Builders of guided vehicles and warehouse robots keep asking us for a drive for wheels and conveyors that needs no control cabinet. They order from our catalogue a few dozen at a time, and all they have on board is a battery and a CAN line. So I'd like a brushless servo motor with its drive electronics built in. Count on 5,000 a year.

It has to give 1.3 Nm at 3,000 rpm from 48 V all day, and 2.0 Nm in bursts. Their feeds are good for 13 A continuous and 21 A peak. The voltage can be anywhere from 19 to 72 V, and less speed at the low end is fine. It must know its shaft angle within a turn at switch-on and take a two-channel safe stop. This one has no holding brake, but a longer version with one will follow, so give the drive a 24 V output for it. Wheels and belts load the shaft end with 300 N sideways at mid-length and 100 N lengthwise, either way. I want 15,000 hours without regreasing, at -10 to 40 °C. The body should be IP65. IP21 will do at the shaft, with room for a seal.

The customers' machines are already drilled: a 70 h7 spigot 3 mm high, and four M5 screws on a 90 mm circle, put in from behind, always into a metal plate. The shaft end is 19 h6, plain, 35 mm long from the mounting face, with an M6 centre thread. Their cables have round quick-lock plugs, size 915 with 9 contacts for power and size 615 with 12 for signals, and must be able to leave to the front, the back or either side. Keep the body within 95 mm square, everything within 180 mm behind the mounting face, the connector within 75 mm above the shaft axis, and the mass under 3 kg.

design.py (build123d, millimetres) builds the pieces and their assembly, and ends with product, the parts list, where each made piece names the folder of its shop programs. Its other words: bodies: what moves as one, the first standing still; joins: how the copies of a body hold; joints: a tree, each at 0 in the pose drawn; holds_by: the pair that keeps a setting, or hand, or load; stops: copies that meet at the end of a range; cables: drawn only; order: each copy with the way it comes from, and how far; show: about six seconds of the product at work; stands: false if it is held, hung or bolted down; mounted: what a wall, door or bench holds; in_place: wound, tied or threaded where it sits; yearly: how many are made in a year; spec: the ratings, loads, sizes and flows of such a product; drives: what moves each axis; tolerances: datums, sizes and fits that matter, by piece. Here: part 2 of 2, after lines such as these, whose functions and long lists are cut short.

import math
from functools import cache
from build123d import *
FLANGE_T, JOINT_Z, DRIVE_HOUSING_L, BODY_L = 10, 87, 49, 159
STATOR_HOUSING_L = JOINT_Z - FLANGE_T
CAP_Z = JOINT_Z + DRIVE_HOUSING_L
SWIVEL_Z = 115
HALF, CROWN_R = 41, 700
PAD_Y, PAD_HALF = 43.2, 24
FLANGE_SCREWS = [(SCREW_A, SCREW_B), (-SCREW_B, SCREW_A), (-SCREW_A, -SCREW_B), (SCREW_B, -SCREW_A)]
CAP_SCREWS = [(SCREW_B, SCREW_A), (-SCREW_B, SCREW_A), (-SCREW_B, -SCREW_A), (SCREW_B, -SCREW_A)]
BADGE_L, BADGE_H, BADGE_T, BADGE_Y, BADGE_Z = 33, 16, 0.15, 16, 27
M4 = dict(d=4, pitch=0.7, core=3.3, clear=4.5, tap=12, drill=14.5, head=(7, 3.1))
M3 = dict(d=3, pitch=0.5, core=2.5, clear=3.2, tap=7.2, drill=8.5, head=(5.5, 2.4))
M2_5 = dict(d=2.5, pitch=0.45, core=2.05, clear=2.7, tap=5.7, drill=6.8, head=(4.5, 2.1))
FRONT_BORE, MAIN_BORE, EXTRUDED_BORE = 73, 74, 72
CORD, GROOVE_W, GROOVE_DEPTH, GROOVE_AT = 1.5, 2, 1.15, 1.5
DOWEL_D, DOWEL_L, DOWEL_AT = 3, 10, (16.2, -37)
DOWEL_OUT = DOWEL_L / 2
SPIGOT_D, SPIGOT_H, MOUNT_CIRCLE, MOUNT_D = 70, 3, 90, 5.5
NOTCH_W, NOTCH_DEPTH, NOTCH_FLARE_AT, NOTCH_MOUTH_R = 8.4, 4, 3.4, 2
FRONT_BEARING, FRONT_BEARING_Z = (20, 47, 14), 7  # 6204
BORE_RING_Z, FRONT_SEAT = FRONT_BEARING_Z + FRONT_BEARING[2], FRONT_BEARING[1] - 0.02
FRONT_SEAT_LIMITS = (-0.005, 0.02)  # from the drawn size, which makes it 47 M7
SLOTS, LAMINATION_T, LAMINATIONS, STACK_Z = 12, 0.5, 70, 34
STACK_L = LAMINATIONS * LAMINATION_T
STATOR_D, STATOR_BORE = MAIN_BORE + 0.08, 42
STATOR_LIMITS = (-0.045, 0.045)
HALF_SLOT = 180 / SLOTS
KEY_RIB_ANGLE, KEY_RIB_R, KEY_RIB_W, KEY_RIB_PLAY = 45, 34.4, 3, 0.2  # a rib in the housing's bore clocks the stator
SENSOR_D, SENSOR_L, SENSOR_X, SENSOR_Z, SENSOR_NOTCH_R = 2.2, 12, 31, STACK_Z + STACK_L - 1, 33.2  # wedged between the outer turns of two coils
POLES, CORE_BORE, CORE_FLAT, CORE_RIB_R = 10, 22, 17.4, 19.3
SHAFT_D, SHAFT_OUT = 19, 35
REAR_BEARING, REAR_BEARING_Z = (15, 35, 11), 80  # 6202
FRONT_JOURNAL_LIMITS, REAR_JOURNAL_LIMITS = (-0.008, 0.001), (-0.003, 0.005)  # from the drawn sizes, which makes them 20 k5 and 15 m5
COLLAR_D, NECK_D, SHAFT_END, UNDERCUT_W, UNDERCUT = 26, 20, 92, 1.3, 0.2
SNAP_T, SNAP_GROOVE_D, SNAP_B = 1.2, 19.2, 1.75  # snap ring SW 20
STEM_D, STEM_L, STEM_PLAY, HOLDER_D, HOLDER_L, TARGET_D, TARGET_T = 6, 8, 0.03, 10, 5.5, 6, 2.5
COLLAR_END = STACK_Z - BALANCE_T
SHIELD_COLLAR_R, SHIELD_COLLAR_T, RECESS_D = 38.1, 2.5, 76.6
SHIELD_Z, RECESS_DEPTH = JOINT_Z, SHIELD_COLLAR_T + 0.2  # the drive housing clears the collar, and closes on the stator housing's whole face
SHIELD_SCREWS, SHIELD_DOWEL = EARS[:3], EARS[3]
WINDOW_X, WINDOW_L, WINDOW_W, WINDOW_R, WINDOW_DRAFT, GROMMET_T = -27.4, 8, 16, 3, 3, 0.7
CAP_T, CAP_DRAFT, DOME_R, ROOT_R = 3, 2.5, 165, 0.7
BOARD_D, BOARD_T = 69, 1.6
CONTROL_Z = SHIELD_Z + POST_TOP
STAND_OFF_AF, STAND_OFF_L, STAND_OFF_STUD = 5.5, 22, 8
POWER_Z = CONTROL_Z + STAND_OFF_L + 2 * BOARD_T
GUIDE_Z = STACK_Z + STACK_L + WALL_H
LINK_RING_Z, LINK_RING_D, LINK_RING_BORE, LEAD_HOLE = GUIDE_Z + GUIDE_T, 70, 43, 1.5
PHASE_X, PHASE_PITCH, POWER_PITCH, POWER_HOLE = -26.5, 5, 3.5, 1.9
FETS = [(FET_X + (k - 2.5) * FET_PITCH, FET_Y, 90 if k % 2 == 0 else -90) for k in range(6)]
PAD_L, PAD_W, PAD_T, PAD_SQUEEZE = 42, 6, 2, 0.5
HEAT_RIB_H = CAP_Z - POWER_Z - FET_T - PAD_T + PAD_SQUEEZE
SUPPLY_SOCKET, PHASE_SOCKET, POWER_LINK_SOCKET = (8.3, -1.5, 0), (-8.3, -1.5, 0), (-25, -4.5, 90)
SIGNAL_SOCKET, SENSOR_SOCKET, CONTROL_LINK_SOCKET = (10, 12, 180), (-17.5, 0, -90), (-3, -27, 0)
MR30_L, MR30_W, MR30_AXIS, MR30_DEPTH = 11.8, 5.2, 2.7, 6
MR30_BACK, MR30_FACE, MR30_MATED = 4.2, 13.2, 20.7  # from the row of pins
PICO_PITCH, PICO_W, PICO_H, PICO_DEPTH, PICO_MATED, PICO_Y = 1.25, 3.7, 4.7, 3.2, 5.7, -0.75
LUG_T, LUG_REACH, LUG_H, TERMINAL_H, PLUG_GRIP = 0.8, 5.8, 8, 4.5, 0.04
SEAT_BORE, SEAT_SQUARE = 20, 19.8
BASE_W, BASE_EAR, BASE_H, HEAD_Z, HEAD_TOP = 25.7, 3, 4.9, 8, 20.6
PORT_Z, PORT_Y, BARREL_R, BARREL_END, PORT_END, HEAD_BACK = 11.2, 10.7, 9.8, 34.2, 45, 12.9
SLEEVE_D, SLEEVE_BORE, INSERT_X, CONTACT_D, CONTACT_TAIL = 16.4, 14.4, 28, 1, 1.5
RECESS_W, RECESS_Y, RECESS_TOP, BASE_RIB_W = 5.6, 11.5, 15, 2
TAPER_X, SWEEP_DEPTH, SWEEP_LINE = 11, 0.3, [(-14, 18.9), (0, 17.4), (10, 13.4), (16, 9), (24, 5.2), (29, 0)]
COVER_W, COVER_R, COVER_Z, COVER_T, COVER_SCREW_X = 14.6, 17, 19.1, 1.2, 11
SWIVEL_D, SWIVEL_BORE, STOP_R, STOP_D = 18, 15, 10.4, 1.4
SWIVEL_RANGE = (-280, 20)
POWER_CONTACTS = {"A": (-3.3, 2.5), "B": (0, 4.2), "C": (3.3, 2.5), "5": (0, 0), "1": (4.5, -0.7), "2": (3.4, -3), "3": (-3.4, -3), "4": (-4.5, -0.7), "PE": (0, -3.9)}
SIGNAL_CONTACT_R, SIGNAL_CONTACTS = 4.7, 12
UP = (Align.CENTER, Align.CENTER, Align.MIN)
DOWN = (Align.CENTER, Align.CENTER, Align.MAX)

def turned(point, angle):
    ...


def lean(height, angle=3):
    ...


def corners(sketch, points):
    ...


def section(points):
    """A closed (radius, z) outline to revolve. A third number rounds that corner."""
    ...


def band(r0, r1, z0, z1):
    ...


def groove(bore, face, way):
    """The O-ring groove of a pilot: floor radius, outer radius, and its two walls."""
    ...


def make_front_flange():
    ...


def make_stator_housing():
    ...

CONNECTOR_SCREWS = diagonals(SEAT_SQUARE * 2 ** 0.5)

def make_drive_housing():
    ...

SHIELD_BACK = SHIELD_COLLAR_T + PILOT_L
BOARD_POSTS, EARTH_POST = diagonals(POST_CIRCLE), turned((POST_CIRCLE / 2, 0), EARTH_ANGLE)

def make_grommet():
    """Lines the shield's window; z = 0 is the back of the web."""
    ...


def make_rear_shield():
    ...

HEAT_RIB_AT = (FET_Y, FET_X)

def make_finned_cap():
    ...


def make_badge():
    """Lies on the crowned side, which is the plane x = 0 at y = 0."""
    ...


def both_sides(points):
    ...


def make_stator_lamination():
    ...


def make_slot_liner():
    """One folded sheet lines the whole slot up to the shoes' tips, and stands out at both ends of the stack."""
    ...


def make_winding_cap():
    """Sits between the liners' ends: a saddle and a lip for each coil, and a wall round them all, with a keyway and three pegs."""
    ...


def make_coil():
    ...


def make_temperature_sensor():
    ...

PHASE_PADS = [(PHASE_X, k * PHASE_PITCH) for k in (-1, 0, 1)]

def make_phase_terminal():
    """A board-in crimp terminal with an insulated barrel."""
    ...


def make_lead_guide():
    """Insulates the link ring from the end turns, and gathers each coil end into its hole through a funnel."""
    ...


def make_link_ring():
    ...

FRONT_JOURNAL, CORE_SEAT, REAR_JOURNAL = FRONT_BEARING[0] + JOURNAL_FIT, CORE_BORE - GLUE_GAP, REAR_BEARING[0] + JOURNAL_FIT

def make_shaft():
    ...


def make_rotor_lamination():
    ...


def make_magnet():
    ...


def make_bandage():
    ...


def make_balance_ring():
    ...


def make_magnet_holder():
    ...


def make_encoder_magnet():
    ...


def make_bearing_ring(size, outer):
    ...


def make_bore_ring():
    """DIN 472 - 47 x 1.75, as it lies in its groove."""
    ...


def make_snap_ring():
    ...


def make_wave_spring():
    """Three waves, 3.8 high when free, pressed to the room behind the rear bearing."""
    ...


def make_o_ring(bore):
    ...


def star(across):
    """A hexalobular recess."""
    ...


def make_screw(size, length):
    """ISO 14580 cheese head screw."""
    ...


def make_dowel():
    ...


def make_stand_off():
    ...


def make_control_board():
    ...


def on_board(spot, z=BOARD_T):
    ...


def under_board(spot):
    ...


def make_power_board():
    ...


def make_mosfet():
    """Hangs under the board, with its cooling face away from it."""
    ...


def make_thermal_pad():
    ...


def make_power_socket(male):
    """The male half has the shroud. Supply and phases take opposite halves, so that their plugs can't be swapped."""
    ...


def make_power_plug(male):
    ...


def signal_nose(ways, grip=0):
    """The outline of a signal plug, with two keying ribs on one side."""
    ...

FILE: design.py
def make_signal_socket(ways):
    length = (ways - 1) * PICO_PITCH + 3
    with BuildPart() as p:
        with Locations((0, PICO_Y, 0)):
            Box(length, PICO_W, PICO_H, align=UP)
        with Locations((0, 2 * PICO_Y, 0)):
            Box(length + 3.4, 2.2, 0.4, align=UP)
        extrude(Plane.XY.offset(PICO_H) * signal_nose(ways), -PICO_DEPTH, mode=Mode.SUBTRACT)
    return p.part


def make_signal_plug(ways):
    with BuildPart() as p:
        extrude(Plane.XY.offset(PICO_H) * signal_nose(ways, PLUG_GRIP), 0.1 - PICO_DEPTH)
        with Locations((0, PICO_Y, PICO_H)):
            Box((ways - 1) * PICO_PITCH + 3, PICO_W - 0.5, PICO_MATED - PICO_H, align=UP)
    return p.part


def make_earth_lug():
    """A ring terminal for M3, with its barrel bent upright."""
    with BuildPart() as p:
        with BuildSketch():
            Circle(3)
            Rectangle(LUG_REACH, 3.2, align=(Align.MIN, Align.CENTER))
            Circle(M3["clear"] / 2, mode=Mode.SUBTRACT)
        extrude(amount=LUG_T)
        with Locations((LUG_REACH, 0, 0)):
            Cylinder(1.7, LUG_H, align=UP)
    return p.part


# ======================================================================== Twin connector, one bought unit

def make_connector_base():
    with BuildPart() as p:
        with BuildSketch():
            RectangleRounded(BASE_W, BASE_W, 3)
            with PolarLocations(BASE_W / 2 - 0.9, 4):  # a small rib in the middle of each side
                Circle(BASE_RIB_W * 0.65)
        extrude(amount=BASE_H)
        Cylinder(HEAD_BACK - 0.4, HEAD_Z, align=UP)
        with Locations((BASE_W / 2 - 0.5, 3.3)):  # one lug runs right up to the head
            Box(2, 2.6, HEAD_Z - 0.2, align=UP)
        Cylinder(SEAT_BORE / 2 - 0.1, 2, align=DOWN)
        with Locations(*[(x, y, BASE_EAR) for x, y in CONNECTOR_SCREWS]):
            Cylinder(2.5, HEAD_Z, align=UP, mode=Mode.SUBTRACT)
            Hole(M2_5["clear"] / 2, BASE_EAR)
        with GridLocations(SEAT_SQUARE + 2.5, SEAT_SQUARE + 2.5, 2, 2), Locations((0, 0, BASE_EAR)):
            Box(5, 5, HEAD_Z, align=UP, mode=Mode.SUBTRACT)
        revolve(section([(0, -2), (SWIVEL_BORE / 2, -2), (SWIVEL_BORE / 2, 2.5), (SWIVEL_D / 2 + 0.03, 2.5), (SWIVEL_D / 2 + 0.03, HEAD_Z), (0, HEAD_Z)]), Axis.Z, mode=Mode.SUBTRACT)
        revolve(band(10.25, 10.25 + GROOVE_W, 0, GROOVE_DEPTH), Axis.Z, mode=Mode.SUBTRACT)
        with BuildSketch(Plane.XY.offset(HEAD_Z)):  # the stop pin's track
            with BuildLine(mode=Mode.PRIVATE) as track:
                CenterArc((0, 0), STOP_R, 180 + SWIVEL_RANGE[0], SWIVEL_RANGE[1] - SWIVEL_RANGE[0])
            SlotArc(track.edge(), STOP_D + 0.1)
        extrude(amount=-1.6, mode=Mode.SUBTRACT)
    return p.part


def cover_outline():
    with BuildSketch() as s:
        Circle(HEAD_BACK)
        Rectangle(2 * COVER_R, COVER_W, align=(Align.MIN, Align.CENTER))
        Rectangle(3 * COVER_R, COVER_W, mode=Mode.INTERSECT)
        Circle(COVER_R, mode=Mode.INTERSECT)
    return s.sketch


def head_shell(inset=0):
    """Two barrels side by side, which taper to a round heel."""
    wide, heel = PORT_Y + BARREL_R + 1, turned((HEAD_BACK, 0), 138)
    with BuildPart() as p:
        with BuildSketch(Plane.YZ.offset(-HEAD_BACK)):
            with Locations((0, PORT_Z)):
                SlotCenterToCenter(2 * PORT_Y, 2 * (BARREL_R - inset))
                Rectangle(2 * wide, 2 * (HEAD_TOP - PORT_Z), mode=Mode.INTERSECT)
        extrude(amount=HEAD_BACK + BARREL_END)
        with BuildSketch():
            with BuildLine():
                Polyline(heel, (TAPER_X + 1.7, wide), (BARREL_END, wide), (BARREL_END, -wide), (TAPER_X + 1.7, -wide), (heel[0], -heel[1]))
                ThreePointArc(heel, (0.05 - HEAD_BACK, 0), (heel[0], -heel[1]))
            make_face()
            if inset:
                offset(amount=-inset, kind=Kind.INTERSECTION)
        extrude(amount=HEAD_TOP, dir=(0, 0, 1), mode=Mode.INTERSECT)
    return p.part


def make_connector_head():
    wide, bottom, valley = PORT_Y + BARREL_R, 2 * PORT_Z - HEAD_TOP, 16.5
    ports = [(side * PORT_Y, PORT_Z) for side in (1, -1)]
    with BuildPart() as relief:  # the skin steps in below a line that sweeps from the heel's top down under the barrels
        with BuildSketch(Plane.XZ):
            with BuildLine():
                Spline(*SWEEP_LINE)
                Polyline(SWEEP_LINE[0], (SWEEP_LINE[0][0], 0), SWEEP_LINE[-1])
            make_face()
        extrude(amount=wide + 1, both=True)
        add(head_shell(SWEEP_DEPTH), mode=Mode.SUBTRACT)
    with BuildPart() as p:
        add(head_shell())
        add(relief.part, mode=Mode.SUBTRACT)
        with BuildSketch(Plane.XZ) as throat:  # the barrels hang down ahead of the base
            Polygon((-wide, 0), (TAPER_X + HEAD_Z, 0), (TAPER_X, HEAD_Z), (-wide, HEAD_Z), align=None)
            fillet(corners(throat, [(TAPER_X, HEAD_Z)]), 3)
        extrude(amount=wide + 1, both=True, mode=Mode.SUBTRACT)
        revolve(section([(0, 0), (0, HEAD_Z), (15.5, HEAD_Z, 3), (21, bottom - 0.5), (21, 0)]), Axis.Z, mode=Mode.SUBTRACT)
        with BuildSketch(Plane.YZ.offset(COVER_R - 2)):  # the valley between the barrels
            Polygon((-3, valley), (3, valley), (8.2, HEAD_TOP + 0.2), (-8.2, HEAD_TOP + 0.2), align=None)
        extrude(amount=BARREL_END, mode=Mode.SUBTRACT)
        with Locations((0, 0, valley - 1)):
            Cylinder(COVER_R, COVER_Z - valley + 1, arc_size=60, rotation=(0, 0, -30), align=(Align.MIN, Align.MIN, Align.MIN))
        extrude(Plane.XY.offset(COVER_Z) * cover_outline(), 3, mode=Mode.SUBTRACT)
        for angle, start in ((47, 8), (32, 11), (14, 14), (-11, 23)):  # grip flutes
            y, z = turned((BARREL_R + 0.1, 0), angle)
            with BuildSketch(Plane.YZ.offset(start)):
                with Locations((PORT_Y + y, PORT_Z + z), (-PORT_Y - y, PORT_Z + z)):
                    Circle(0.45)
            extrude(amount=BARREL_END - 0.8 - start, mode=Mode.SUBTRACT)
        with BuildSketch(Plane.YZ):  # the catalogue part has a recess in each flank, through which the base's screws go in
            Polygon((RECESS_Y, HEAD_Z - 1), (wide, HEAD_Z - 1), (wide, RECESS_TOP + 5), (RECESS_Y, RECESS_TOP), align=None)
            mirror(about=Plane.YZ)
        extrude(amount=RECESS_W / 2, both=True, mode=Mode.SUBTRACT)
        with Locations((0, 0, HEAD_Z)):
            Cylinder(SWIVEL_D / 2, HEAD_Z - 2.6, align=DOWN)
            with Locations((-STOP_R, 0)):
                Cylinder(STOP_D / 2, 1.4, align=DOWN)
        Cylinder(SWIVEL_BORE / 2, 17.4, align=UP, mode=Mode.SUBTRACT)
        with BuildSketch(Plane.XY.offset(HEAD_Z + 1)):  # wiring chamber
            Polygon(*both_sides([(-6, 5), (11, 15.8), (20, 15.8), (20, 6), (13, 3), (8, 3), (7, 0)]), align=None)
        extrude(amount=8.2, dir=(0, 0, 1), mode=Mode.SUBTRACT)
        for x, d in ((15, 11), (21, SLEEVE_BORE - 1), (INSERT_X, SLEEVE_D)):
            with BuildSketch(Plane.YZ.offset(x)):
                with Locations(*ports):
                    Circle(d / 2)
            extrude(amount=BARREL_END, mode=Mode.SUBTRACT)
    return p.part


def make_connector_cover():
    with BuildPart() as p:
        extrude(cover_outline(), COVER_T)
        with Locations((COVER_SCREW_X, 0, COVER_T)):
            Hole(4, COVER_T)
    return p.part


def make_cover_screw():
    """Only its head: the rest lies inside the bought connector"""
    with BuildPart() as p:
        Cylinder(3.7, COVER_T, align=UP)
        extrude(Plane.XY.offset(COVER_T) * star(3.8), 0.9, dir=(0, 0, -1), mode=Mode.SUBTRACT)
    return p.part


PORT_L = PORT_END - INSERT_X
SIGNAL_PINS = [turned((SIGNAL_CONTACT_R, 0), 360 * (k + 0.5) / SIGNAL_CONTACTS) for k in range(SIGNAL_CONTACTS)]


def make_port_sleeve():
    """A port's metal shell, with the two ramps on which the plug's quick lock catches."""
    with BuildPart() as ramp:
        with BuildSketch(Plane.XZ):
            Polygon((1, PORT_L), (1, PORT_L - 1), (5, PORT_L - 6), (1, PORT_L - 7), (1, PORT_L - 10), (9, PORT_L - 10), (9, PORT_L), align=None)
        extrude(amount=SLEEVE_D)
        Cylinder(SLEEVE_D / 2 - 0.45, 2 * PORT_L, align=UP, mode=Mode.SUBTRACT)
    with BuildPart() as p:
        revolve(section([(SLEEVE_BORE / 2, 0), (SLEEVE_D / 2, 0), (SLEEVE_D / 2, PORT_L - 0.2), (SLEEVE_D / 2 - 0.2, PORT_L), (SLEEVE_BORE / 2, PORT_L)]), Axis.Z)
        with PolarLocations(0, 2):
            add(ramp.part, mode=Mode.SUBTRACT)
        with Locations((0, SLEEVE_BORE / 2, PORT_L)):
            Box(1.6, 0.9, 6, align=DOWN, mode=Mode.SUBTRACT)
    return p.part


def make_power_insert():
    with BuildPart() as p:
        revolve(section([(0, 0), (SLEEVE_BORE / 2, 0), (SLEEVE_BORE / 2, PORT_L - 2), (6.7, PORT_L - 2), (6.7, 8), (0, 8)]), Axis.Z)
        with BuildSketch(Plane.XY.offset(8)):
            Circle(6.2)
            with Locations((0, -6.4)):
                Rectangle(14, 14, mode=Mode.SUBTRACT)
            Circle(2.2)
        extrude(amount=PORT_L - 11.5)
        with BuildSketch(Plane.XY.offset(8)):  # a lower step round the small contacts leaves the earth contact free
            Circle(6.2)
            with Locations((0, POWER_CONTACTS["PE"][1] - 2)):
                SlotCenterToCenter(4, 3.4, rotation=90, mode=Mode.SUBTRACT)
        extrude(amount=PORT_L - 12.5)
        with Locations(*[(x, y, 8) for x, y in POWER_CONTACTS.values()]):
            Cylinder(1.15, PORT_L, align=UP, mode=Mode.SUBTRACT)
            Hole(CONTACT_D / 2, 8)
    return p.part


def make_signal_insert():
    with BuildPart() as p:
        revolve(section([(0, 0), (SLEEVE_BORE / 2, 0), (SLEEVE_BORE / 2, PORT_L - 2), (6.7, PORT_L - 2), (6.7, 8), (4, 8), (4, PORT_L - 3), (2.6, PORT_L - 3), (2.6, 9), (0, 9)]), Axis.Z)
        with Locations(*[(x, y, 8) for x, y in SIGNAL_PINS]):
            Cylinder(1.05, PORT_L, align=UP, mode=Mode.SUBTRACT)
            Hole(CONTACT_D / 2, 8)
    return p.part


def make_contact():
    with BuildPart() as p:
        revolve(section([(0, -CONTACT_TAIL), (CONTACT_D / 2, -CONTACT_TAIL), (CONTACT_D / 2, PORT_L - 4), (0.2, PORT_L - 3.6), (0, PORT_L - 3.6)]), Axis.Z)
    return p.part


# ======================================================================== Assembly

MOTOR = Plane((0, 0, HALF), (-1, 0, 0), (0, 1, 0)).location
SEAT = MOTOR * Plane((0, PAD_Y, SWIVEL_Z), (0, 0, -1), (0, 1, 0)).location
POWER_PORT, SIGNAL_PORT = [SEAT * Plane((INSERT_X, side * PORT_Y, PORT_Z), (0, 1, 0), (1, 0, 0)).location for side in (1, -1)]
CONTROL = MOTOR * Pos(0, 0, CONTROL_Z)
POWER = MOTOR * Plane((0, 0, POWER_Z), (0, 1, 0), (0, 0, -1)).location
EARTH = CONTROL * on_board((*EARTH_POST, -90), 0)
FLIP = Rot(180, 0, 0)


def at(z, x=0, y=0, turn=0):
    return MOTOR * Location((x, y, z), (0, 0, turn))


def ring_at(bore, face, way):
    return at(sum(groove(bore, face, way)[2:]) / 2)


if __name__ == "__main__":
    stator_lamination, rotor_lamination = make_stator_lamination(), make_rotor_lamination()
    winding_cap, coil, magnet, balance_ring = make_winding_cap(), make_coil(), make_magnet(), make_balance_ring()
    o_ring, mosfet, terminal, sleeve, contact = make_o_ring(71), make_mosfet(), make_phase_terminal(), make_port_sleeve(), make_contact()
    flange_screw, cap_screw, connector_screw = make_screw(M4, 16), make_screw(M4, 60), make_screw(M2_5, 8)
    shield_screw, power_screw, stand_off, dowel, liner = make_screw(M3, 8), make_screw(M3, 6), make_stand_off(), make_dowel(), make_slot_liner()
    link_socket, link_plug = make_signal_socket(14), make_signal_plug(14)
    link_spots = [CONTROL * on_board(CONTROL_LINK_SOCKET), POWER * under_board(POWER_LINK_SOCKET)]
    assembly = Compound(children=[
        at(0) * make_front_flange(),  # Front flange-1
        at(FLANGE_T) * make_stator_housing(),  # Stator housing-1
        at(SHIELD_Z) * make_rear_shield(),  # Rear shield-1
        at(SHIELD_Z + SHIELD_BACK, WINDOW_X) * make_grommet(),  # Grommet-1
        at(JOINT_Z) * make_drive_housing(),  # Drive housing-1
        at(CAP_Z) * make_finned_cap(),  # Finned cap-1
        at(BADGE_Z, -HALF) * make_badge(),  # Badge-1
        *[at(NOTCH_DEPTH, x, y) * FLIP * flange_screw for x, y in FLANGE_SCREWS],  # Flange screw
        *[at(CAP_Z + CAP_T, x, y) * cap_screw for x, y in CAP_SCREWS],  # Cap screw
        *[at(SHIELD_Z + SHIELD_COLLAR_T, x, y) * shield_screw for x, y in SHIELD_SCREWS],  # Shield screw
        *[at(z - DOWEL_OUT, *place) * dowel for z, place in ((FLANGE_T, DOWEL_AT), (JOINT_Z, SHIELD_DOWEL), (CAP_Z, DOWEL_AT))],  # Dowel
        ring_at(FRONT_BORE, FLANGE_T, 1) * make_o_ring(70),  # Flange O-ring-1
        *[ring_at(MAIN_BORE, z, way) * o_ring for z, way in ((SHIELD_Z, -1), (SHIELD_Z + SHIELD_COLLAR_T, 1), (CAP_Z, -1))],  # Housing O-ring
        *[at(STACK_Z + k * LAMINATION_T) * stator_lamination for k in range(LAMINATIONS)],  # Stator lamination
        *[at(STACK_Z, turn=2 * k * HALF_SLOT) * liner for k in range(SLOTS)],  # Slot liner
        at(STACK_Z, turn=2 * KEY_RIB_ANGLE) * FLIP * winding_cap,  # Winding cap-1
        at(STACK_Z + STACK_L) * winding_cap,  # Winding cap-2
        *[at(STACK_Z, turn=(2 * k + 1) * HALF_SLOT) * coil for k in range(SLOTS)],  # Coil
        at(SENSOR_Z, -SENSOR_X) * make_temperature_sensor(),  # Temperature sensor-1
        at(GUIDE_Z) * make_lead_guide(),  # Lead guide-1
        at(LINK_RING_Z) * make_link_ring(),  # Link ring-1
        *[at(LINK_RING_Z + BOARD_T, x, y) * terminal for x, y in PHASE_PADS],  # Phase terminal
        at(0) * make_shaft(),  # Shaft-1
        *[at(z) * balance_ring for z in (COLLAR_END, STACK_Z + STACK_L)],  # Balance ring
        *[at(STACK_Z + k * LAMINATION_T) * rotor_lamination for k in range(LAMINATIONS)],  # Rotor lamination
        *[at(STACK_Z, turn=360 * k / POLES) * magnet for k in range(POLES)],  # Magnet
        at(STACK_Z) * make_bandage(),  # Bandage-1
        at(SHAFT_END) * make_magnet_holder(),  # Magnet holder-1
        at(SHAFT_END + HOLDER_L - TARGET_T) * make_encoder_magnet(),  # Encoder magnet-1
        at(FRONT_BEARING_Z) * make_bearing_ring(FRONT_BEARING, False),  # Front bearing inner-1
        at(FRONT_BEARING_Z) * make_bearing_ring(FRONT_BEARING, True),  # Front bearing outer-1
        at(REAR_BEARING_Z) * make_bearing_ring(REAR_BEARING, False),  # Rear bearing inner-1
        at(REAR_BEARING_Z) * make_bearing_ring(REAR_BEARING, True),  # Rear bearing outer-1
        at(BORE_RING_Z) * make_bore_ring(),  # Bore circlip-1
        at(FRONT_BEARING_Z - SNAP_T) * make_snap_ring(),  # Shaft snap ring-1
        at(REAR_BEARING_Z + REAR_BEARING[2]) * make_wave_spring(),  # Wave spring-1
        CONTROL * make_control_board(),  # Control board-1
        *[CONTROL * Pos(x, y, BOARD_T) * stand_off for x, y in BOARD_POSTS],  # Stand-off
        EARTH * make_earth_lug(),  # Earth lug-1
        EARTH * Pos(0, 0, LUG_T) * power_screw,  # Earth screw-1
        CONTROL * on_board(SIGNAL_SOCKET) * make_signal_socket(12),  # Signal socket-1
        CONTROL * on_board(SIGNAL_SOCKET) * make_signal_plug(12),  # Signal plug-1
        CONTROL * on_board(SENSOR_SOCKET) * make_signal_socket(2),  # Sensor socket-1
        CONTROL * on_board(SENSOR_SOCKET) * make_signal_plug(2),  # Sensor plug-1
        *[spot * link_socket for spot in link_spots],  # Link socket
        *[spot * link_plug for spot in link_spots],  # Link plug
        POWER * make_power_board(),  # Power board-1
        *[at(POWER_Z, x, y) * power_screw for x, y in BOARD_POSTS],  # Power board screw
        *[POWER * on_board(spot, 0) * mosfet for spot in FETS],  # MOSFET
        at(CAP_Z - HEAT_RIB_H - PAD_T, *HEAT_RIB_AT, turn=90) * make_thermal_pad(),  # Thermal pad-1
        POWER * under_board(SUPPLY_SOCKET) * make_power_socket(True),  # Supply socket-1
        POWER * under_board(SUPPLY_SOCKET) * make_power_plug(False),  # Supply plug-1
        POWER * under_board(PHASE_SOCKET) * make_power_socket(False),  # Phase socket-1
        POWER * under_board(PHASE_SOCKET) * make_power_plug(True),  # Phase plug-1
        SEAT * make_connector_base(),  # Connector base-1
        SEAT * Pos(0, 0, GROOVE_DEPTH / 2) * make_o_ring(21),  # Connector O-ring-1
        *[SEAT * Pos(x, y, BASE_EAR) * connector_screw for x, y in CONNECTOR_SCREWS],  # Connector screw
        SEAT * make_connector_head(),  # Connector head-1
        SEAT * Pos(0, 0, COVER_Z) * make_connector_cover(),  # Connector cover-1
        SEAT * Pos(COVER_SCREW_X, 0, COVER_Z) * make_cover_screw(),  # Connector cover screw-1
        *[port * sleeve for port in (POWER_PORT, SIGNAL_PORT)],  # Port sleeve
        POWER_PORT * make_power_insert(),  # Power insert-1
        SIGNAL_PORT * make_signal_insert(),  # Signal insert-1
        *[port * Pos(*pin) * contact for port, pins in ((POWER_PORT, POWER_CONTACTS.values()), (SIGNAL_PORT, SIGNAL_PINS)) for pin in pins],  # Contact
    ])


# ======================================================================== Wiring

POWER_WIRE, LOGIC_WIRE, SIGNAL_BUNDLE, THIN_WIRE, BEND = 2, 1.4, 3.2, 0.7, 3.1  # BEND: radius, in diameters
CONTROL_PLUG_Z = CONTROL_Z + BOARD_T + PICO_MATED
RISER_X, LINK_RISER_Y = -29, -30.2  # where the leads pass the power board's flats

# The corners of the connector's leads: through its head, down its neck, and across between the boards, with room for the swivel's twist
LOOPS = {"A": [(0.5, 56, 119), (2.5, 30, 118.5), (-12.5, 16, 115.5), (RISER_X, 11.8, 114)],
         "B": [(-4.5, 58, 118), (0.5, 33, 115.5), (-7.5, 18, 111), (RISER_X, 8.3, 113)],
         "C": [(-5.5, 55.5, 115), (-2, 36.5, 111.5), (-9, 15.5, 108), (RISER_X, 4.8, 112)],
         "PE": [(-8, 55, 103.5), (0, 53, 113.5), (-3.5, 33, 114.5)],
         "signal": [(8, 57.5, 103.5), (1.5, 54, 113.5), (7, 36, 116.5), (12, 26, 119)]}


def lead(d, colour, *way):
    """A cable along those corners, in motor coordinates, with each corner rounded. What lies above the pad turns with the connector."""
    way = [Vector(corner) for corner in way]
    legs = [(b - a).normalized() for a, b in zip(way, way[1:])]
    points = [(way[0], legs[0])]
    for corner, into, out in zip(way[1:], legs, legs[1:]):
        back = lean(BEND * d, into.get_angle(out) / 2)
        points += [(corner - into * back, into), (corner + out * back, out)]
    points.append((way[-1], legs[-1]))
    world = lambda v: (MOTOR * Pos(v)).position
    return {"d": d, "finish": f"{colour} plastic", "through": [["connector" if p.Y > PAD_Y + BASE_EAR else "housing", list(world(p)), list(world(heading) - MOTOR.position)] for p, heading in points]}


def in_motor(place, *point):
    return (MOTOR.inverse() * place * Pos(*point)).position


def from_port(port, pin, straight):
    return [in_motor(port, *pin, -CONTACT_TAIL - run) for run in (0, straight)]


def into_plug(socket, pole):
    """Past the power board's flat, and over into a plug that lies on its rear face."""
    end = in_motor(POWER * under_board(socket), pole * POWER_PITCH, MR30_MATED, MR30_AXIS)
    return [(RISER_X, end.Y, end.Z), end]


def phase_lead(colour, pole):
    """From the link ring through the grommet and the control board's notch."""
    y, way = pole * PHASE_PITCH, into_plug(PHASE_SOCKET, pole)
    return lead(POWER_WIRE, colour, (PHASE_X, y, LINK_RING_Z + BOARD_T + TERMINAL_H), (PHASE_X, y, CONTROL_Z + 2), (RISER_X, way[0][1], POWER_Z - 8), *way)


def supply_lead(d, colour, contact, pole):
    return lead(d, colour, *from_port(POWER_PORT, POWER_CONTACTS[contact], 12), *LOOPS[contact], *into_plug(SUPPLY_SOCKET, pole))


def earth_lead():
    return lead(POWER_WIRE, "#7fb52a", *from_port(POWER_PORT, POWER_CONTACTS["PE"], 1.5), *LOOPS["PE"], *[in_motor(EARTH, LUG_REACH, 0, LUG_H + run) for run in (8, 0)])


def signal_bundle():
    """Twelve cores in a sleeve; their fan-out to the contacts and the plug's poles is left out"""
    return lead(SIGNAL_BUNDLE, "grey", *from_port(SIGNAL_PORT, (0, 0), 2), *LOOPS["signal"], *[in_motor(CONTROL * on_board(SIGNAL_SOCKET), 0, PICO_Y, PICO_MATED + run) for run in (10.5, 0)])


def sensor_lead(colour, side):
    """From the slot through the link ring's notch and the grommet, and in a loop down to its plug."""
    y, rim, x, top = 0.4 * side, 0.5 - SENSOR_NOTCH_R, PHASE_X - 3, CONTROL_PLUG_Z + 4
    plug = in_motor(CONTROL * on_board(SENSOR_SOCKET), -side * PICO_PITCH / 2, PICO_Y, PICO_MATED)
    return lead(THIN_WIRE, colour, (-SENSOR_X, y, SENSOR_Z), (-SENSOR_X, y, SENSOR_Z + 3), (rim, y, GUIDE_Z - 2), (rim, y, LINK_RING_Z + 2.2), (x, y + 2.5, SHIELD_Z), (x, y + 2.5, CONTROL_Z + 3),
                (x, y + 2.5, top), (plug.X, plug.Y, top), plug)


def link_wire(k):
    """One of fourteen. A bow between the boards lets the plug lift clear of its socket."""
    along = (k - 6.5) * PICO_PITCH
    start, end = in_motor(CONTROL * on_board(CONTROL_LINK_SOCKET), along, PICO_Y, PICO_MATED), in_motor(POWER * under_board(POWER_LINK_SOCKET), along, PICO_Y, PICO_MATED)
    top = CAP_Z - 1.2
    return lead(THIN_WIRE, "grey" if k else "red", start, start + (0, 0, 1.5), (start.X + 7, LINK_RISER_Y, start.Z + 8), (end.X, LINK_RISER_Y, POWER_Z - 2), (end.X, LINK_RISER_Y, top), (end.X, end.Y, top), end)


# ======================================================================== Product

def copies(name, count):
    return [f"{name}-{k + 1}" for k in range(count)]


def made(folder, material, finish, **more):
    return {"folder": folder, "material": material, "finish": finish, **more}


def bought(name, finish, material, grams, **more):
    return {"bought": name, "finish": finish, "material": material, "grams": grams, **more}


def screw(size, length, grams):
    thread = {"male": True, "d": size["d"], "pitch": size["pitch"], "from": [0, 0, 0], "to": [0, 0, -length]}
    return bought(f"ISO14580 M{size['d']}x{length} hexalobular cheese head screw 8.8 with locking patch", "zinc steel", "steel", grams, threads=[thread])


def fit(d, z, size):
    """A round face with its ISO class, or with its limits from the drawn size."""
    return {"at": [d / 2, 0, z], "size": size}


def put(names, way, travel):
    return {"put": [names] if isinstance(names, str) else names, "from": way, "travel": travel}


BLACK = "#1d1c1f paint"  # RAL 9005
TWIN = "Intercontec ytec 915/615 twin swivel receptacle, 9 + 12 contacts, 14 A continuous"
BEHIND, AHEAD, ABOVE = [0, 1, 0], [0, -1, 0], [0, 0, 1]
STATOR_STACK, ROTOR_STACK = copies("Stator lamination", LAMINATIONS), copies("Rotor lamination", LAMINATIONS)
LINERS, COILS, MAGNETS, MOSFETS = copies("Slot liner", SLOTS), copies("Coil", SLOTS), copies("Magnet", POLES), copies("MOSFET", len(FETS))
HEAD = ["Connector head-1", "Connector cover-1", "Connector cover screw-1", *copies("Port sleeve", 2), "Power insert-1", "Signal insert-1", *copies("Contact", len(POWER_CONTACTS) + SIGNAL_CONTACTS)]

product = {
    "name": "Integrated brushless servo motor, 80 mm flange",
    "yearly": 5000,
    "pieces": {
        "Front flange": made("front_flange", "aluminium A380", "aluminium"),
        "Stator housing": made("stator_housing", "aluminium 6063-T6", BLACK),
        "Rear shield": made("rear_shield", "aluminium A380", "aluminium"),
        "Drive housing": made("drive_housing", "aluminium 6063-T6", BLACK),
        "Finned cap": made("finned_cap", "aluminium A380", BLACK),
        "Stator lamination": made("stator_lamination", "electrical steel M400-50A", "steel"),
        "Slot liner": made("slot_liner", "PET", "white plastic", flexible=True),  # class F laminate of polyester film and fleece
        "Lead guide": made("lead_guide", "PA6-GF30 V0", "black plastic"),
        "Winding cap": made("winding_cap", "PA6-GF30 V0", "black plastic"),
        "Coil": made("coil", "copper", "copper", flexible=True),
        "Link ring": made("link_ring", "FR4", "green plastic"),
        "Shaft": made("shaft", "alloy steel 42CrMo4", "steel"),
        "Rotor lamination": made("rotor_lamination", "electrical steel M400-50A", "steel"),
        "Balance ring": made("balance_ring", "brass C260", "brass"),
        "Magnet holder": made("magnet_holder", "brass C360", "brass"),
        "Control board": made("control_board", "FR4", "green plastic"),
        "Power board": made("power_board", "FR4", "green plastic"),
        "Thermal pad": made("thermal_pad", "silicone", "#7f9fc4 plastic"),  # a soft, filled grade of 3 W/mK
        "Badge": bought("self-adhesive badge film 33 x 16", "#2b2a2d plastic", "PET", 0.1),
        "Flange screw": screw(M4, 16, 2.4),
        "Cap screw": screw(M4, 60, 6.3),
        "Connector screw": screw(M2_5, 8, 0.5),
        "Shield screw": screw(M3, 8, 0.8),
        "Dowel": {"bought": f"ISO2338 {DOWEL_D}x{DOWEL_L}"},
        "Stand-off": bought(f"hexagon stand-off M3 x {STAND_OFF_L}, male and female, {STAND_OFF_AF} across flats, with locking patch", "zinc steel", "steel", 4.4,
                            threads=[{"male": True, "d": M3["d"], "pitch": M3["pitch"], "from": [0, 0, 0], "to": [0, 0, -STAND_OFF_STUD]},
                                     {"male": False, "d": M3["d"], "pitch": M3["pitch"], "from": [0, 0, STAND_OFF_L], "to": [0, 0, STAND_OFF_L - M3["tap"]]}]),
        "Power board screw": screw(M3, 6, 0.7),
        "Earth screw": screw(M3, 6, 0.7),
        "Flange O-ring": {"bought": "ORING 70x1.5", "material": "rubber NBR"},
        "Housing O-ring": {"bought": "ORING 71x1.5", "material": "rubber NBR"},
        "Connector O-ring": {"bought": "ORING 21x1.5", "material": "rubber NBR"},
        "Grommet": bought("oval cable grommet 8 x 16 for a 3 mm wall", "black plastic", "rubber NBR", 0.3),
        "Temperature sensor": bought("PT1000 winding temperature sensor 2.2 x 12", "white plastic", "ceramic", 0.2),
        "Magnet": bought("NdFeB N45SH loaf magnet 9.8 x 2.9 x 35, nickel plated", "nickel", "NdFeB", 6.4),  # sintered and ground to order
        "Bandage": bought("resin-impregnated glass banding tape 0.25", "#c9b877 plastic", "glass fibre", 2),
        "Encoder magnet": {"bought": "MAGNET 6x2.5"},  # magnetised across its diameter
        "Front bearing inner": {"bought": "BEARING 6204"},  # both bearings are 2RS C3, greased for life
        "Front bearing outer": {"bought": "BEARING 6204"},
        "Rear bearing inner": {"bought": "BEARING 6202"},
        "Rear bearing outer": {"bought": "BEARING 6202"},
        "Bore circlip": bought("DIN 472 circlip 47 x 1.75", "blackened steel", "spring steel", 7, flexible=True),
        "Shaft snap ring": bought("snap ring circlip SW 20 x 1.2", "blackened steel", "spring steel", 1, flexible=True),
        "Wave spring": bought("bearing preload wave spring washer for a 35 bore, 0.46 thick, free height 3.8, 89 N at 2", "blackened steel", "spring steel", 1.2, flexible=True),
        "MOSFET": bought("MOSFET BSC040N10NS5SC 100 V 4 milliohm, dual-side cooled, 0.8 W", "black plastic", "epoxy", 0.1),
        "Supply socket": bought("AMASS MR30PW-M male right-angle board socket, 3 poles, 15 A, 30 A peak", "#e3b81c plastic", "PA6", 1.2),
        "Supply plug": bought("AMASS MR30 female cable plug, 3 poles, 15 A, 30 A peak", "#e3b81c plastic", "PA6", 1.5),
        "Phase socket": bought("AMASS MR30PW-FB female right-angle board socket, 3 poles, 15 A, 30 A peak", "#e3b81c plastic", "PA6", 1.2),

        "Phase plug": bought("AMASS MR30 male cable plug, 3 poles, 15 A, 30 A peak", "#e3b81c plastic", "PA6", 1.5),
        "Signal socket": bought("Molex PicoBlade 53398-1271 socket, 1 A", "#eee8d5 plastic", "PA6", 0.4),
        "Signal plug": bought("Molex PicoBlade 51021-1200 plug, 1 A", "white plastic", "PA6", 0.3),
        "Sensor socket": bought("Molex PicoBlade 53398-0271 socket, 1 A", "#eee8d5 plastic", "PA6", 0.1),
        "Sensor plug": bought("Molex PicoBlade 51021-0200 plug, 1 A", "white plastic", "PA6", 0.1),
        "Link socket": bought("Molex PicoBlade 53398-1471 socket, 1 A", "#eee8d5 plastic", "PA6", 0.5),
        "Link plug": bought("Molex PicoBlade 51021-1400 plug, 1 A", "white plastic", "PA6", 0.3),
        "Phase terminal": bought("insulated board-in crimp terminal 1.5 mm2, 20 A", "tin", "brass", 0.3),
        "Earth lug": bought("angled ring terminal M3, 1.5 mm2", "tin", "copper", 0.7),
        "Connector base": bought(TWIN, "#2c2b2e paint", "zinc", 15),
        "Connector head": bought(TWIN, "#2c2b2e paint", "zinc", 55),
        "Connector cover": bought(TWIN, "#2c2b2e paint", "zinc", 3),
        "Connector cover screw": bought(TWIN, "blackened steel", "steel", 0.4),
        "Port sleeve": bought(TWIN, "nickel", "zinc", 5),
        "Power insert": bought(TWIN, "#e2701a plastic", "PA6", 2),
        "Signal insert": bought(TWIN, "#2f8f2c plastic", "PA6", 2),
        "Contact": bought(TWIN, "brass", "brass", 0.1),
    },
    "bodies": {
        "housing": ["Front flange-1"],
        "rotor": ["Shaft-1", *ROTOR_STACK, *MAGNETS, *copies("Balance ring", 2), "Bandage-1", "Magnet holder-1", "Encoder magnet-1", "Front bearing inner-1", "Rear bearing inner-1", "Shaft snap ring-1"],
        "connector": HEAD,
    },
    "joins": [
        # Shrunk in against the shoulder; 0.03 of the fit is left at 80 C, and retaining compound backs it
        *[[sheet, "Stator housing-1", "press"] for sheet in STATOR_STACK],
        *[[part, "Shaft-1", "glue"] for part in (*ROTOR_STACK, *copies("Balance ring", 2), "Magnet holder-1")],  # retaining compound for 175 C
        *[[a, b, "glue"] for stack in (STATOR_STACK, ROTOR_STACK) for a, b in zip(stack, stack[1:])],  # self-bonding varnish
        ["Winding cap-1", STATOR_STACK[0], "glue"],  # impregnating resin, here and on the coils
        ["Winding cap-2", STATOR_STACK[-1], "glue"],
        *[[coil, other, "glue"] for coil, liner in zip(COILS, LINERS) for other in ("Winding cap-2", liner)],
        *[[liner, "Winding cap-2", "glue"] for liner in LINERS],
        ["Lead guide-1", "Winding cap-2", "glue"],
        *[[coil, "Link ring-1", "solder"] for coil in COILS],
        *[[terminal, "Link ring-1", "solder"] for terminal in copies("Phase terminal", 3)],
        *[["Temperature sensor-1", coil, "glue"] for coil in COILS[5:7]],
        *[[dowel, housing, "press"] for dowel, housing in zip(copies("Dowel", 3), ("Stator housing-1", "Stator housing-1", "Drive housing-1"))],
        *[[magnet, other, "glue"] for magnet in MAGNETS for other in ("Balance ring-1", "Bandage-1")],  # their main bond is to the flats of all seventy laminations
        ["Front bearing inner-1", "Shaft-1", "press"],
        ["Rear bearing inner-1", "Shaft-1", "press"],
        ["Front bearing outer-1", "Front flange-1", "press"],
        ["Encoder magnet-1", "Magnet holder-1", "glue"],
        *[[part, "Control board-1", "solder"] for part in ("Signal socket-1", "Sensor socket-1", "Link socket-1")],
        *[[part, "Power board-1", "solder"] for part in (*MOSFETS, "Supply socket-1", "Phase socket-1", "Link socket-2")],
        *[[f"{kind} plug-{k}", f"{kind} socket-{k}", "press"] for kind, k in (("Signal", 1), ("Sensor", 1), ("Link", 1), ("Link", 2), ("Supply", 1), ("Phase", 1))],  # held by contact springs and detents
        ["Thermal pad-1", "Finned cap-1", "glue"],  # its own tacky face
        ["Badge-1", "Stator housing-1", "glue"],
    ],
    "joints": [
        {"name": "shaft", "type": "hinge", "on": "housing", "moves": "rotor", "at": [0, 0, HALF], "axis": AHEAD},
        {"name": "swivel", "type": "hinge", "on": "housing", "moves": "connector", "at": list(SEAT.position), "axis": ABOVE, "range": list(SWIVEL_RANGE), "holds_by": ["Connector head-1", "Connector base-1"]},
    ],
    "stops": [{"joint": "swivel", "at": end, "between": ["Connector head-1", "Connector base-1"]} for end in SWIVEL_RANGE],
    # Two parallel paths of 48 turns a phase (0.044 ohm cold, 0.058 warm) give 0.139 Nm an ampere rms. With friction and iron loss, 1.3 Nm takes 10 A rms
    # (5.3 A/mm2, 17 W in the copper) and 2 Nm 15 A rms; at 3000 rpm they need 38 and 39 V peak of the 48, and draw 9.5 and 14.6 A from the supply.
    "drives": [{"joint": "shaft", "by": [STATOR_STACK[LAMINATIONS // 2], "Magnet-1"], "rated": 1.3, "peak": 2.0, "speed": 3000 * 6, "brake": False}],
    # Rails
    #   24 V logic (19 to 72 V), 0.2 A: contact C -> orange lead -> J1 -> 1 A fuse, diode, resistor and clamp -> 12 V converter for the gate drivers -> 5 V converter -> link -> 3.3 V regulator
    #     The link feeds the same converter through a 1 A fuse of its own.
    #   earth: contact PE -> green lead -> ring lug on a post of its own on the rear shield, which is screwed to the stator housing's bare end face
    #   braking energy goes back into the supply, which is a battery or has a chopper. If it takes none, a comparator blocks the gate drivers at 80 V,
    #     and a 5 kW diode holds what the winding still returns (7 A) to 97 V, under the 100 V of transistors and capacitors.
    # Loads and inputs
    #   winding U, V, W, 10 A rms, 15 A rms at peak torque: six MOSFETs -> power board J2 -> three phase leads -> link ring
    #   encoder: chip on the control board, SPI to the controller; PT1000: white and red leads -> control board J3 -> analogue input
    #   CAN, two inputs, stop channels A and B and their feedback: green port -> twelve-core bundle -> control board J1; all are isolated, so no motor current can return that way
    #   stop: channel A switches the gate drivers' 12 V, channel B their enable; both pass through the fourteen-way link
    #   24 V brake output: switch and diode on the power board, at solder pads that only the longer, braked version uses
    "cables": [
        *[phase_lead(colour, pole) for colour, pole in (("brown", -1), ("blue", 0), ("grey", 1))],
        supply_lead(POWER_WIRE, "red", "A", 1),
        supply_lead(POWER_WIRE, "black", "B", 0),
        supply_lead(LOGIC_WIRE, "orange", "C", -1),
        earth_lead(),
        signal_bundle(),
        sensor_lead("white", 1),
        sensor_lead("red", -1),
        *[link_wire(k) for k in range(14)],
    ],
    "order": [
        {"group": "link ring", "steps": [
            {"put": ["Link ring-1"]},
            put(copies("Phase terminal", 3), BEHIND, 10),  # crimped on the phase leads, and soldered from the ring's open underside
        ]},
        {"group": "stator", "steps": [
            {"put": STATOR_STACK[:1]},
            *[put(sheet, BEHIND, 5) for sheet in STATOR_STACK[1:]],
            put(LINERS, BEHIND, 40),
            put("Winding cap-1", AHEAD, 15),  # the winder's nest lines up the keyways of both caps
            put("Winding cap-2", BEHIND, 15),
            {"put": COILS, "in_place": "wound"},
            put("Temperature sensor-1", BEHIND, 30),
            put("Lead guide-1", BEHIND, 10),
            put("@link ring", BEHIND, 10),  # the coils' ends are soldered on its open rear face
        ]},
        {"group": "rotor core", "steps": [
            {"put": ROTOR_STACK[:1]},
            *[put(sheet, BEHIND, 5) for sheet in ROTOR_STACK[1:]],
        ]},
        {"group": "rotor", "steps": [
            {"put": ["Shaft-1"]},
            put("Balance ring-1", BEHIND, 65),
            put("@rotor core", BEHIND, 65),
            put(MAGNETS, BEHIND, 65),
            put("Balance ring-2", BEHIND, 30),
            {"put": ["Bandage-1"], "in_place": "wound"},
            put(["Rear bearing inner-1", "Rear bearing outer-1"], BEHIND, 20),
            put("Magnet holder-1", BEHIND, 15),
            put("Encoder magnet-1", BEHIND, 10),
        ]},
        {"group": "front end", "steps": [
            {"put": ["Front flange-1"]},
            put(["Front bearing inner-1", "Front bearing outer-1"], BEHIND, 25),
            put("Bore circlip-1", BEHIND, 10),
            put("Flange O-ring-1", BEHIND, 20),
            put("@rotor", BEHIND, 65),
            put("Shaft snap ring-1", AHEAD, 45),
        ]},
        {"group": "shield", "steps": [
            {"put": ["Rear shield-1"]},
            put("Housing O-ring-1", AHEAD, 10),
            put("Housing O-ring-2", BEHIND, 20),
            put("Grommet-1", BEHIND, 15),
            put("Wave spring-1", AHEAD, 20),
        ]},
        {"group": "controller", "steps": [
            {"put": ["Control board-1"]},
            put(["Signal socket-1", "Sensor socket-1", "Link socket-1"], BEHIND, 10),
        ]},
        {"group": "power stage", "steps": [
            {"put": ["Power board-1"]},
            put(MOSFETS, BEHIND, 10),
            put(["Supply socket-1", "Phase socket-1", "Link socket-2"], BEHIND, 10),
        ]},
        {"group": "cap", "steps": [
            {"put": ["Finned cap-1"]},
            put("Housing O-ring-3", AHEAD, 10),
            put("Thermal pad-1", AHEAD, 10),
        ]},
        {"group": "connector", "steps": [
            {"put": ["Connector base-1", *HEAD]},
            # On the bench each screw goes in through a flank's recess, with the head swivelled over its ear, and drops right home. The head then keeps all four captive.
            put(copies("Connector screw", 4), ABOVE, 30),
        ]},
        {"put": ["Stator housing-1"]},
        put("Dowel-1", AHEAD, 15),
        put("Dowel-2", BEHIND, 15),
        put("@stator", BEHIND, 70),
        put("@front end", AHEAD, 95),
        put(copies("Flange screw", 4), AHEAD, 25),
        put("@shield", BEHIND, 25),  # the phase and sensor plugs go through its grommet first
        put(copies("Shield screw", len(SHIELD_SCREWS)), BEHIND, 25),  # the motor is now closed, and can be run on test
        put("@controller", BEHIND, 15),
        put(copies("Stand-off", len(BOARD_POSTS)), BEHIND, 20),
        put(["Sensor plug-1", "Link plug-1"], BEHIND, 25),
        put("Drive housing-1", BEHIND, 45),
        put("Dowel-3", BEHIND, 15),
        put("Connector O-ring-1", ABOVE, 10),
        put("@connector", ABOVE, 10),  # a straight T8 blade passes the middle of a flank: the head is swivelled from screw to screw, once to start them and once to tighten
        put(["Signal plug-1", "Earth lug-1"], BEHIND, 40),  # they come in through the seat, on the connector's leads
        put("Earth screw-1", BEHIND, 45),
        put("@power stage", BEHIND, 30),  # the three loose plugs stand up along the wall, and pass its flats
        put(copies("Power board screw", len(BOARD_POSTS)), BEHIND, 25),
        {"put": ["Supply plug-1", "Phase plug-1"], "path": [[MR30_DEPTH + 0.3, 0, 0], [0, 20, 0]]},
        put("Link plug-2", BEHIND, 15),
        put("@cap", BEHIND, 30),
        put(copies("Cap screw", 4), BEHIND, 85),
        put("Badge-1", [1, 0, 0], 10),
    ],
    "show": [
        {"move": {"shaft": 1080}, "seconds": 2},
        {"move": {"shaft": 990}, "seconds": 0.6},
        {"move": {"shaft": 0}, "seconds": 1.4},
        {"move": {"swivel": -180}, "seconds": 1.2},
        {"move": {"swivel": 0, "shaft": 360}, "seconds": 1.2},
    ],
    "tolerances": {
        "Stator lamination": {"features": [fit(STATOR_D, LAMINATION_T / 2, STATOR_LIMITS)]},
        "Stator housing": {"features": [fit(MAIN_BORE, STATOR_HOUSING_L / 2, "JS7")]},
        "Front flange": {"features": [fit(SPIGOT_D, -SPIGOT_H / 2, "h7"), fit(FRONT_SEAT, FRONT_BEARING_Z + FRONT_BEARING[2] / 2, FRONT_SEAT_LIMITS)]},
        "Shaft": {"features": [fit(SHAFT_D, -SHAFT_OUT / 2, "h6"), fit(FRONT_JOURNAL, FRONT_BEARING_Z + FRONT_BEARING[2] / 2, FRONT_JOURNAL_LIMITS),
                               fit(REAR_JOURNAL, REAR_BEARING_Z + REAR_BEARING[2] / 2, REAR_JOURNAL_LIMITS)]},
    },
    "stands": False,
    "mounted": ["Front flange-1"],
    "spec": {
        "size": [2 * HALF, BODY_L + SHAFT_OUT, HALF + PAD_Y + HEAD_TOP],
        "grams": 2700,
        "mates": [["Front flange-1", "PCD 90"], ["Shaft-1", "M6"]],
        "volts": 48, "watts": 410,
        "ip": 65,  # the body's; without the optional seal the shaft side has IP21
        "loads": [{"on": "Shaft-1", "newtons": 300, "way": [0, 0, -1], "at": [0, -SHAFT_OUT / 2, HALF]}, {"on": "Shaft-1", "newtons": 100, "way": BEHIND}, {"joint": "shaft", "newton_metres": 2}],
    },
}
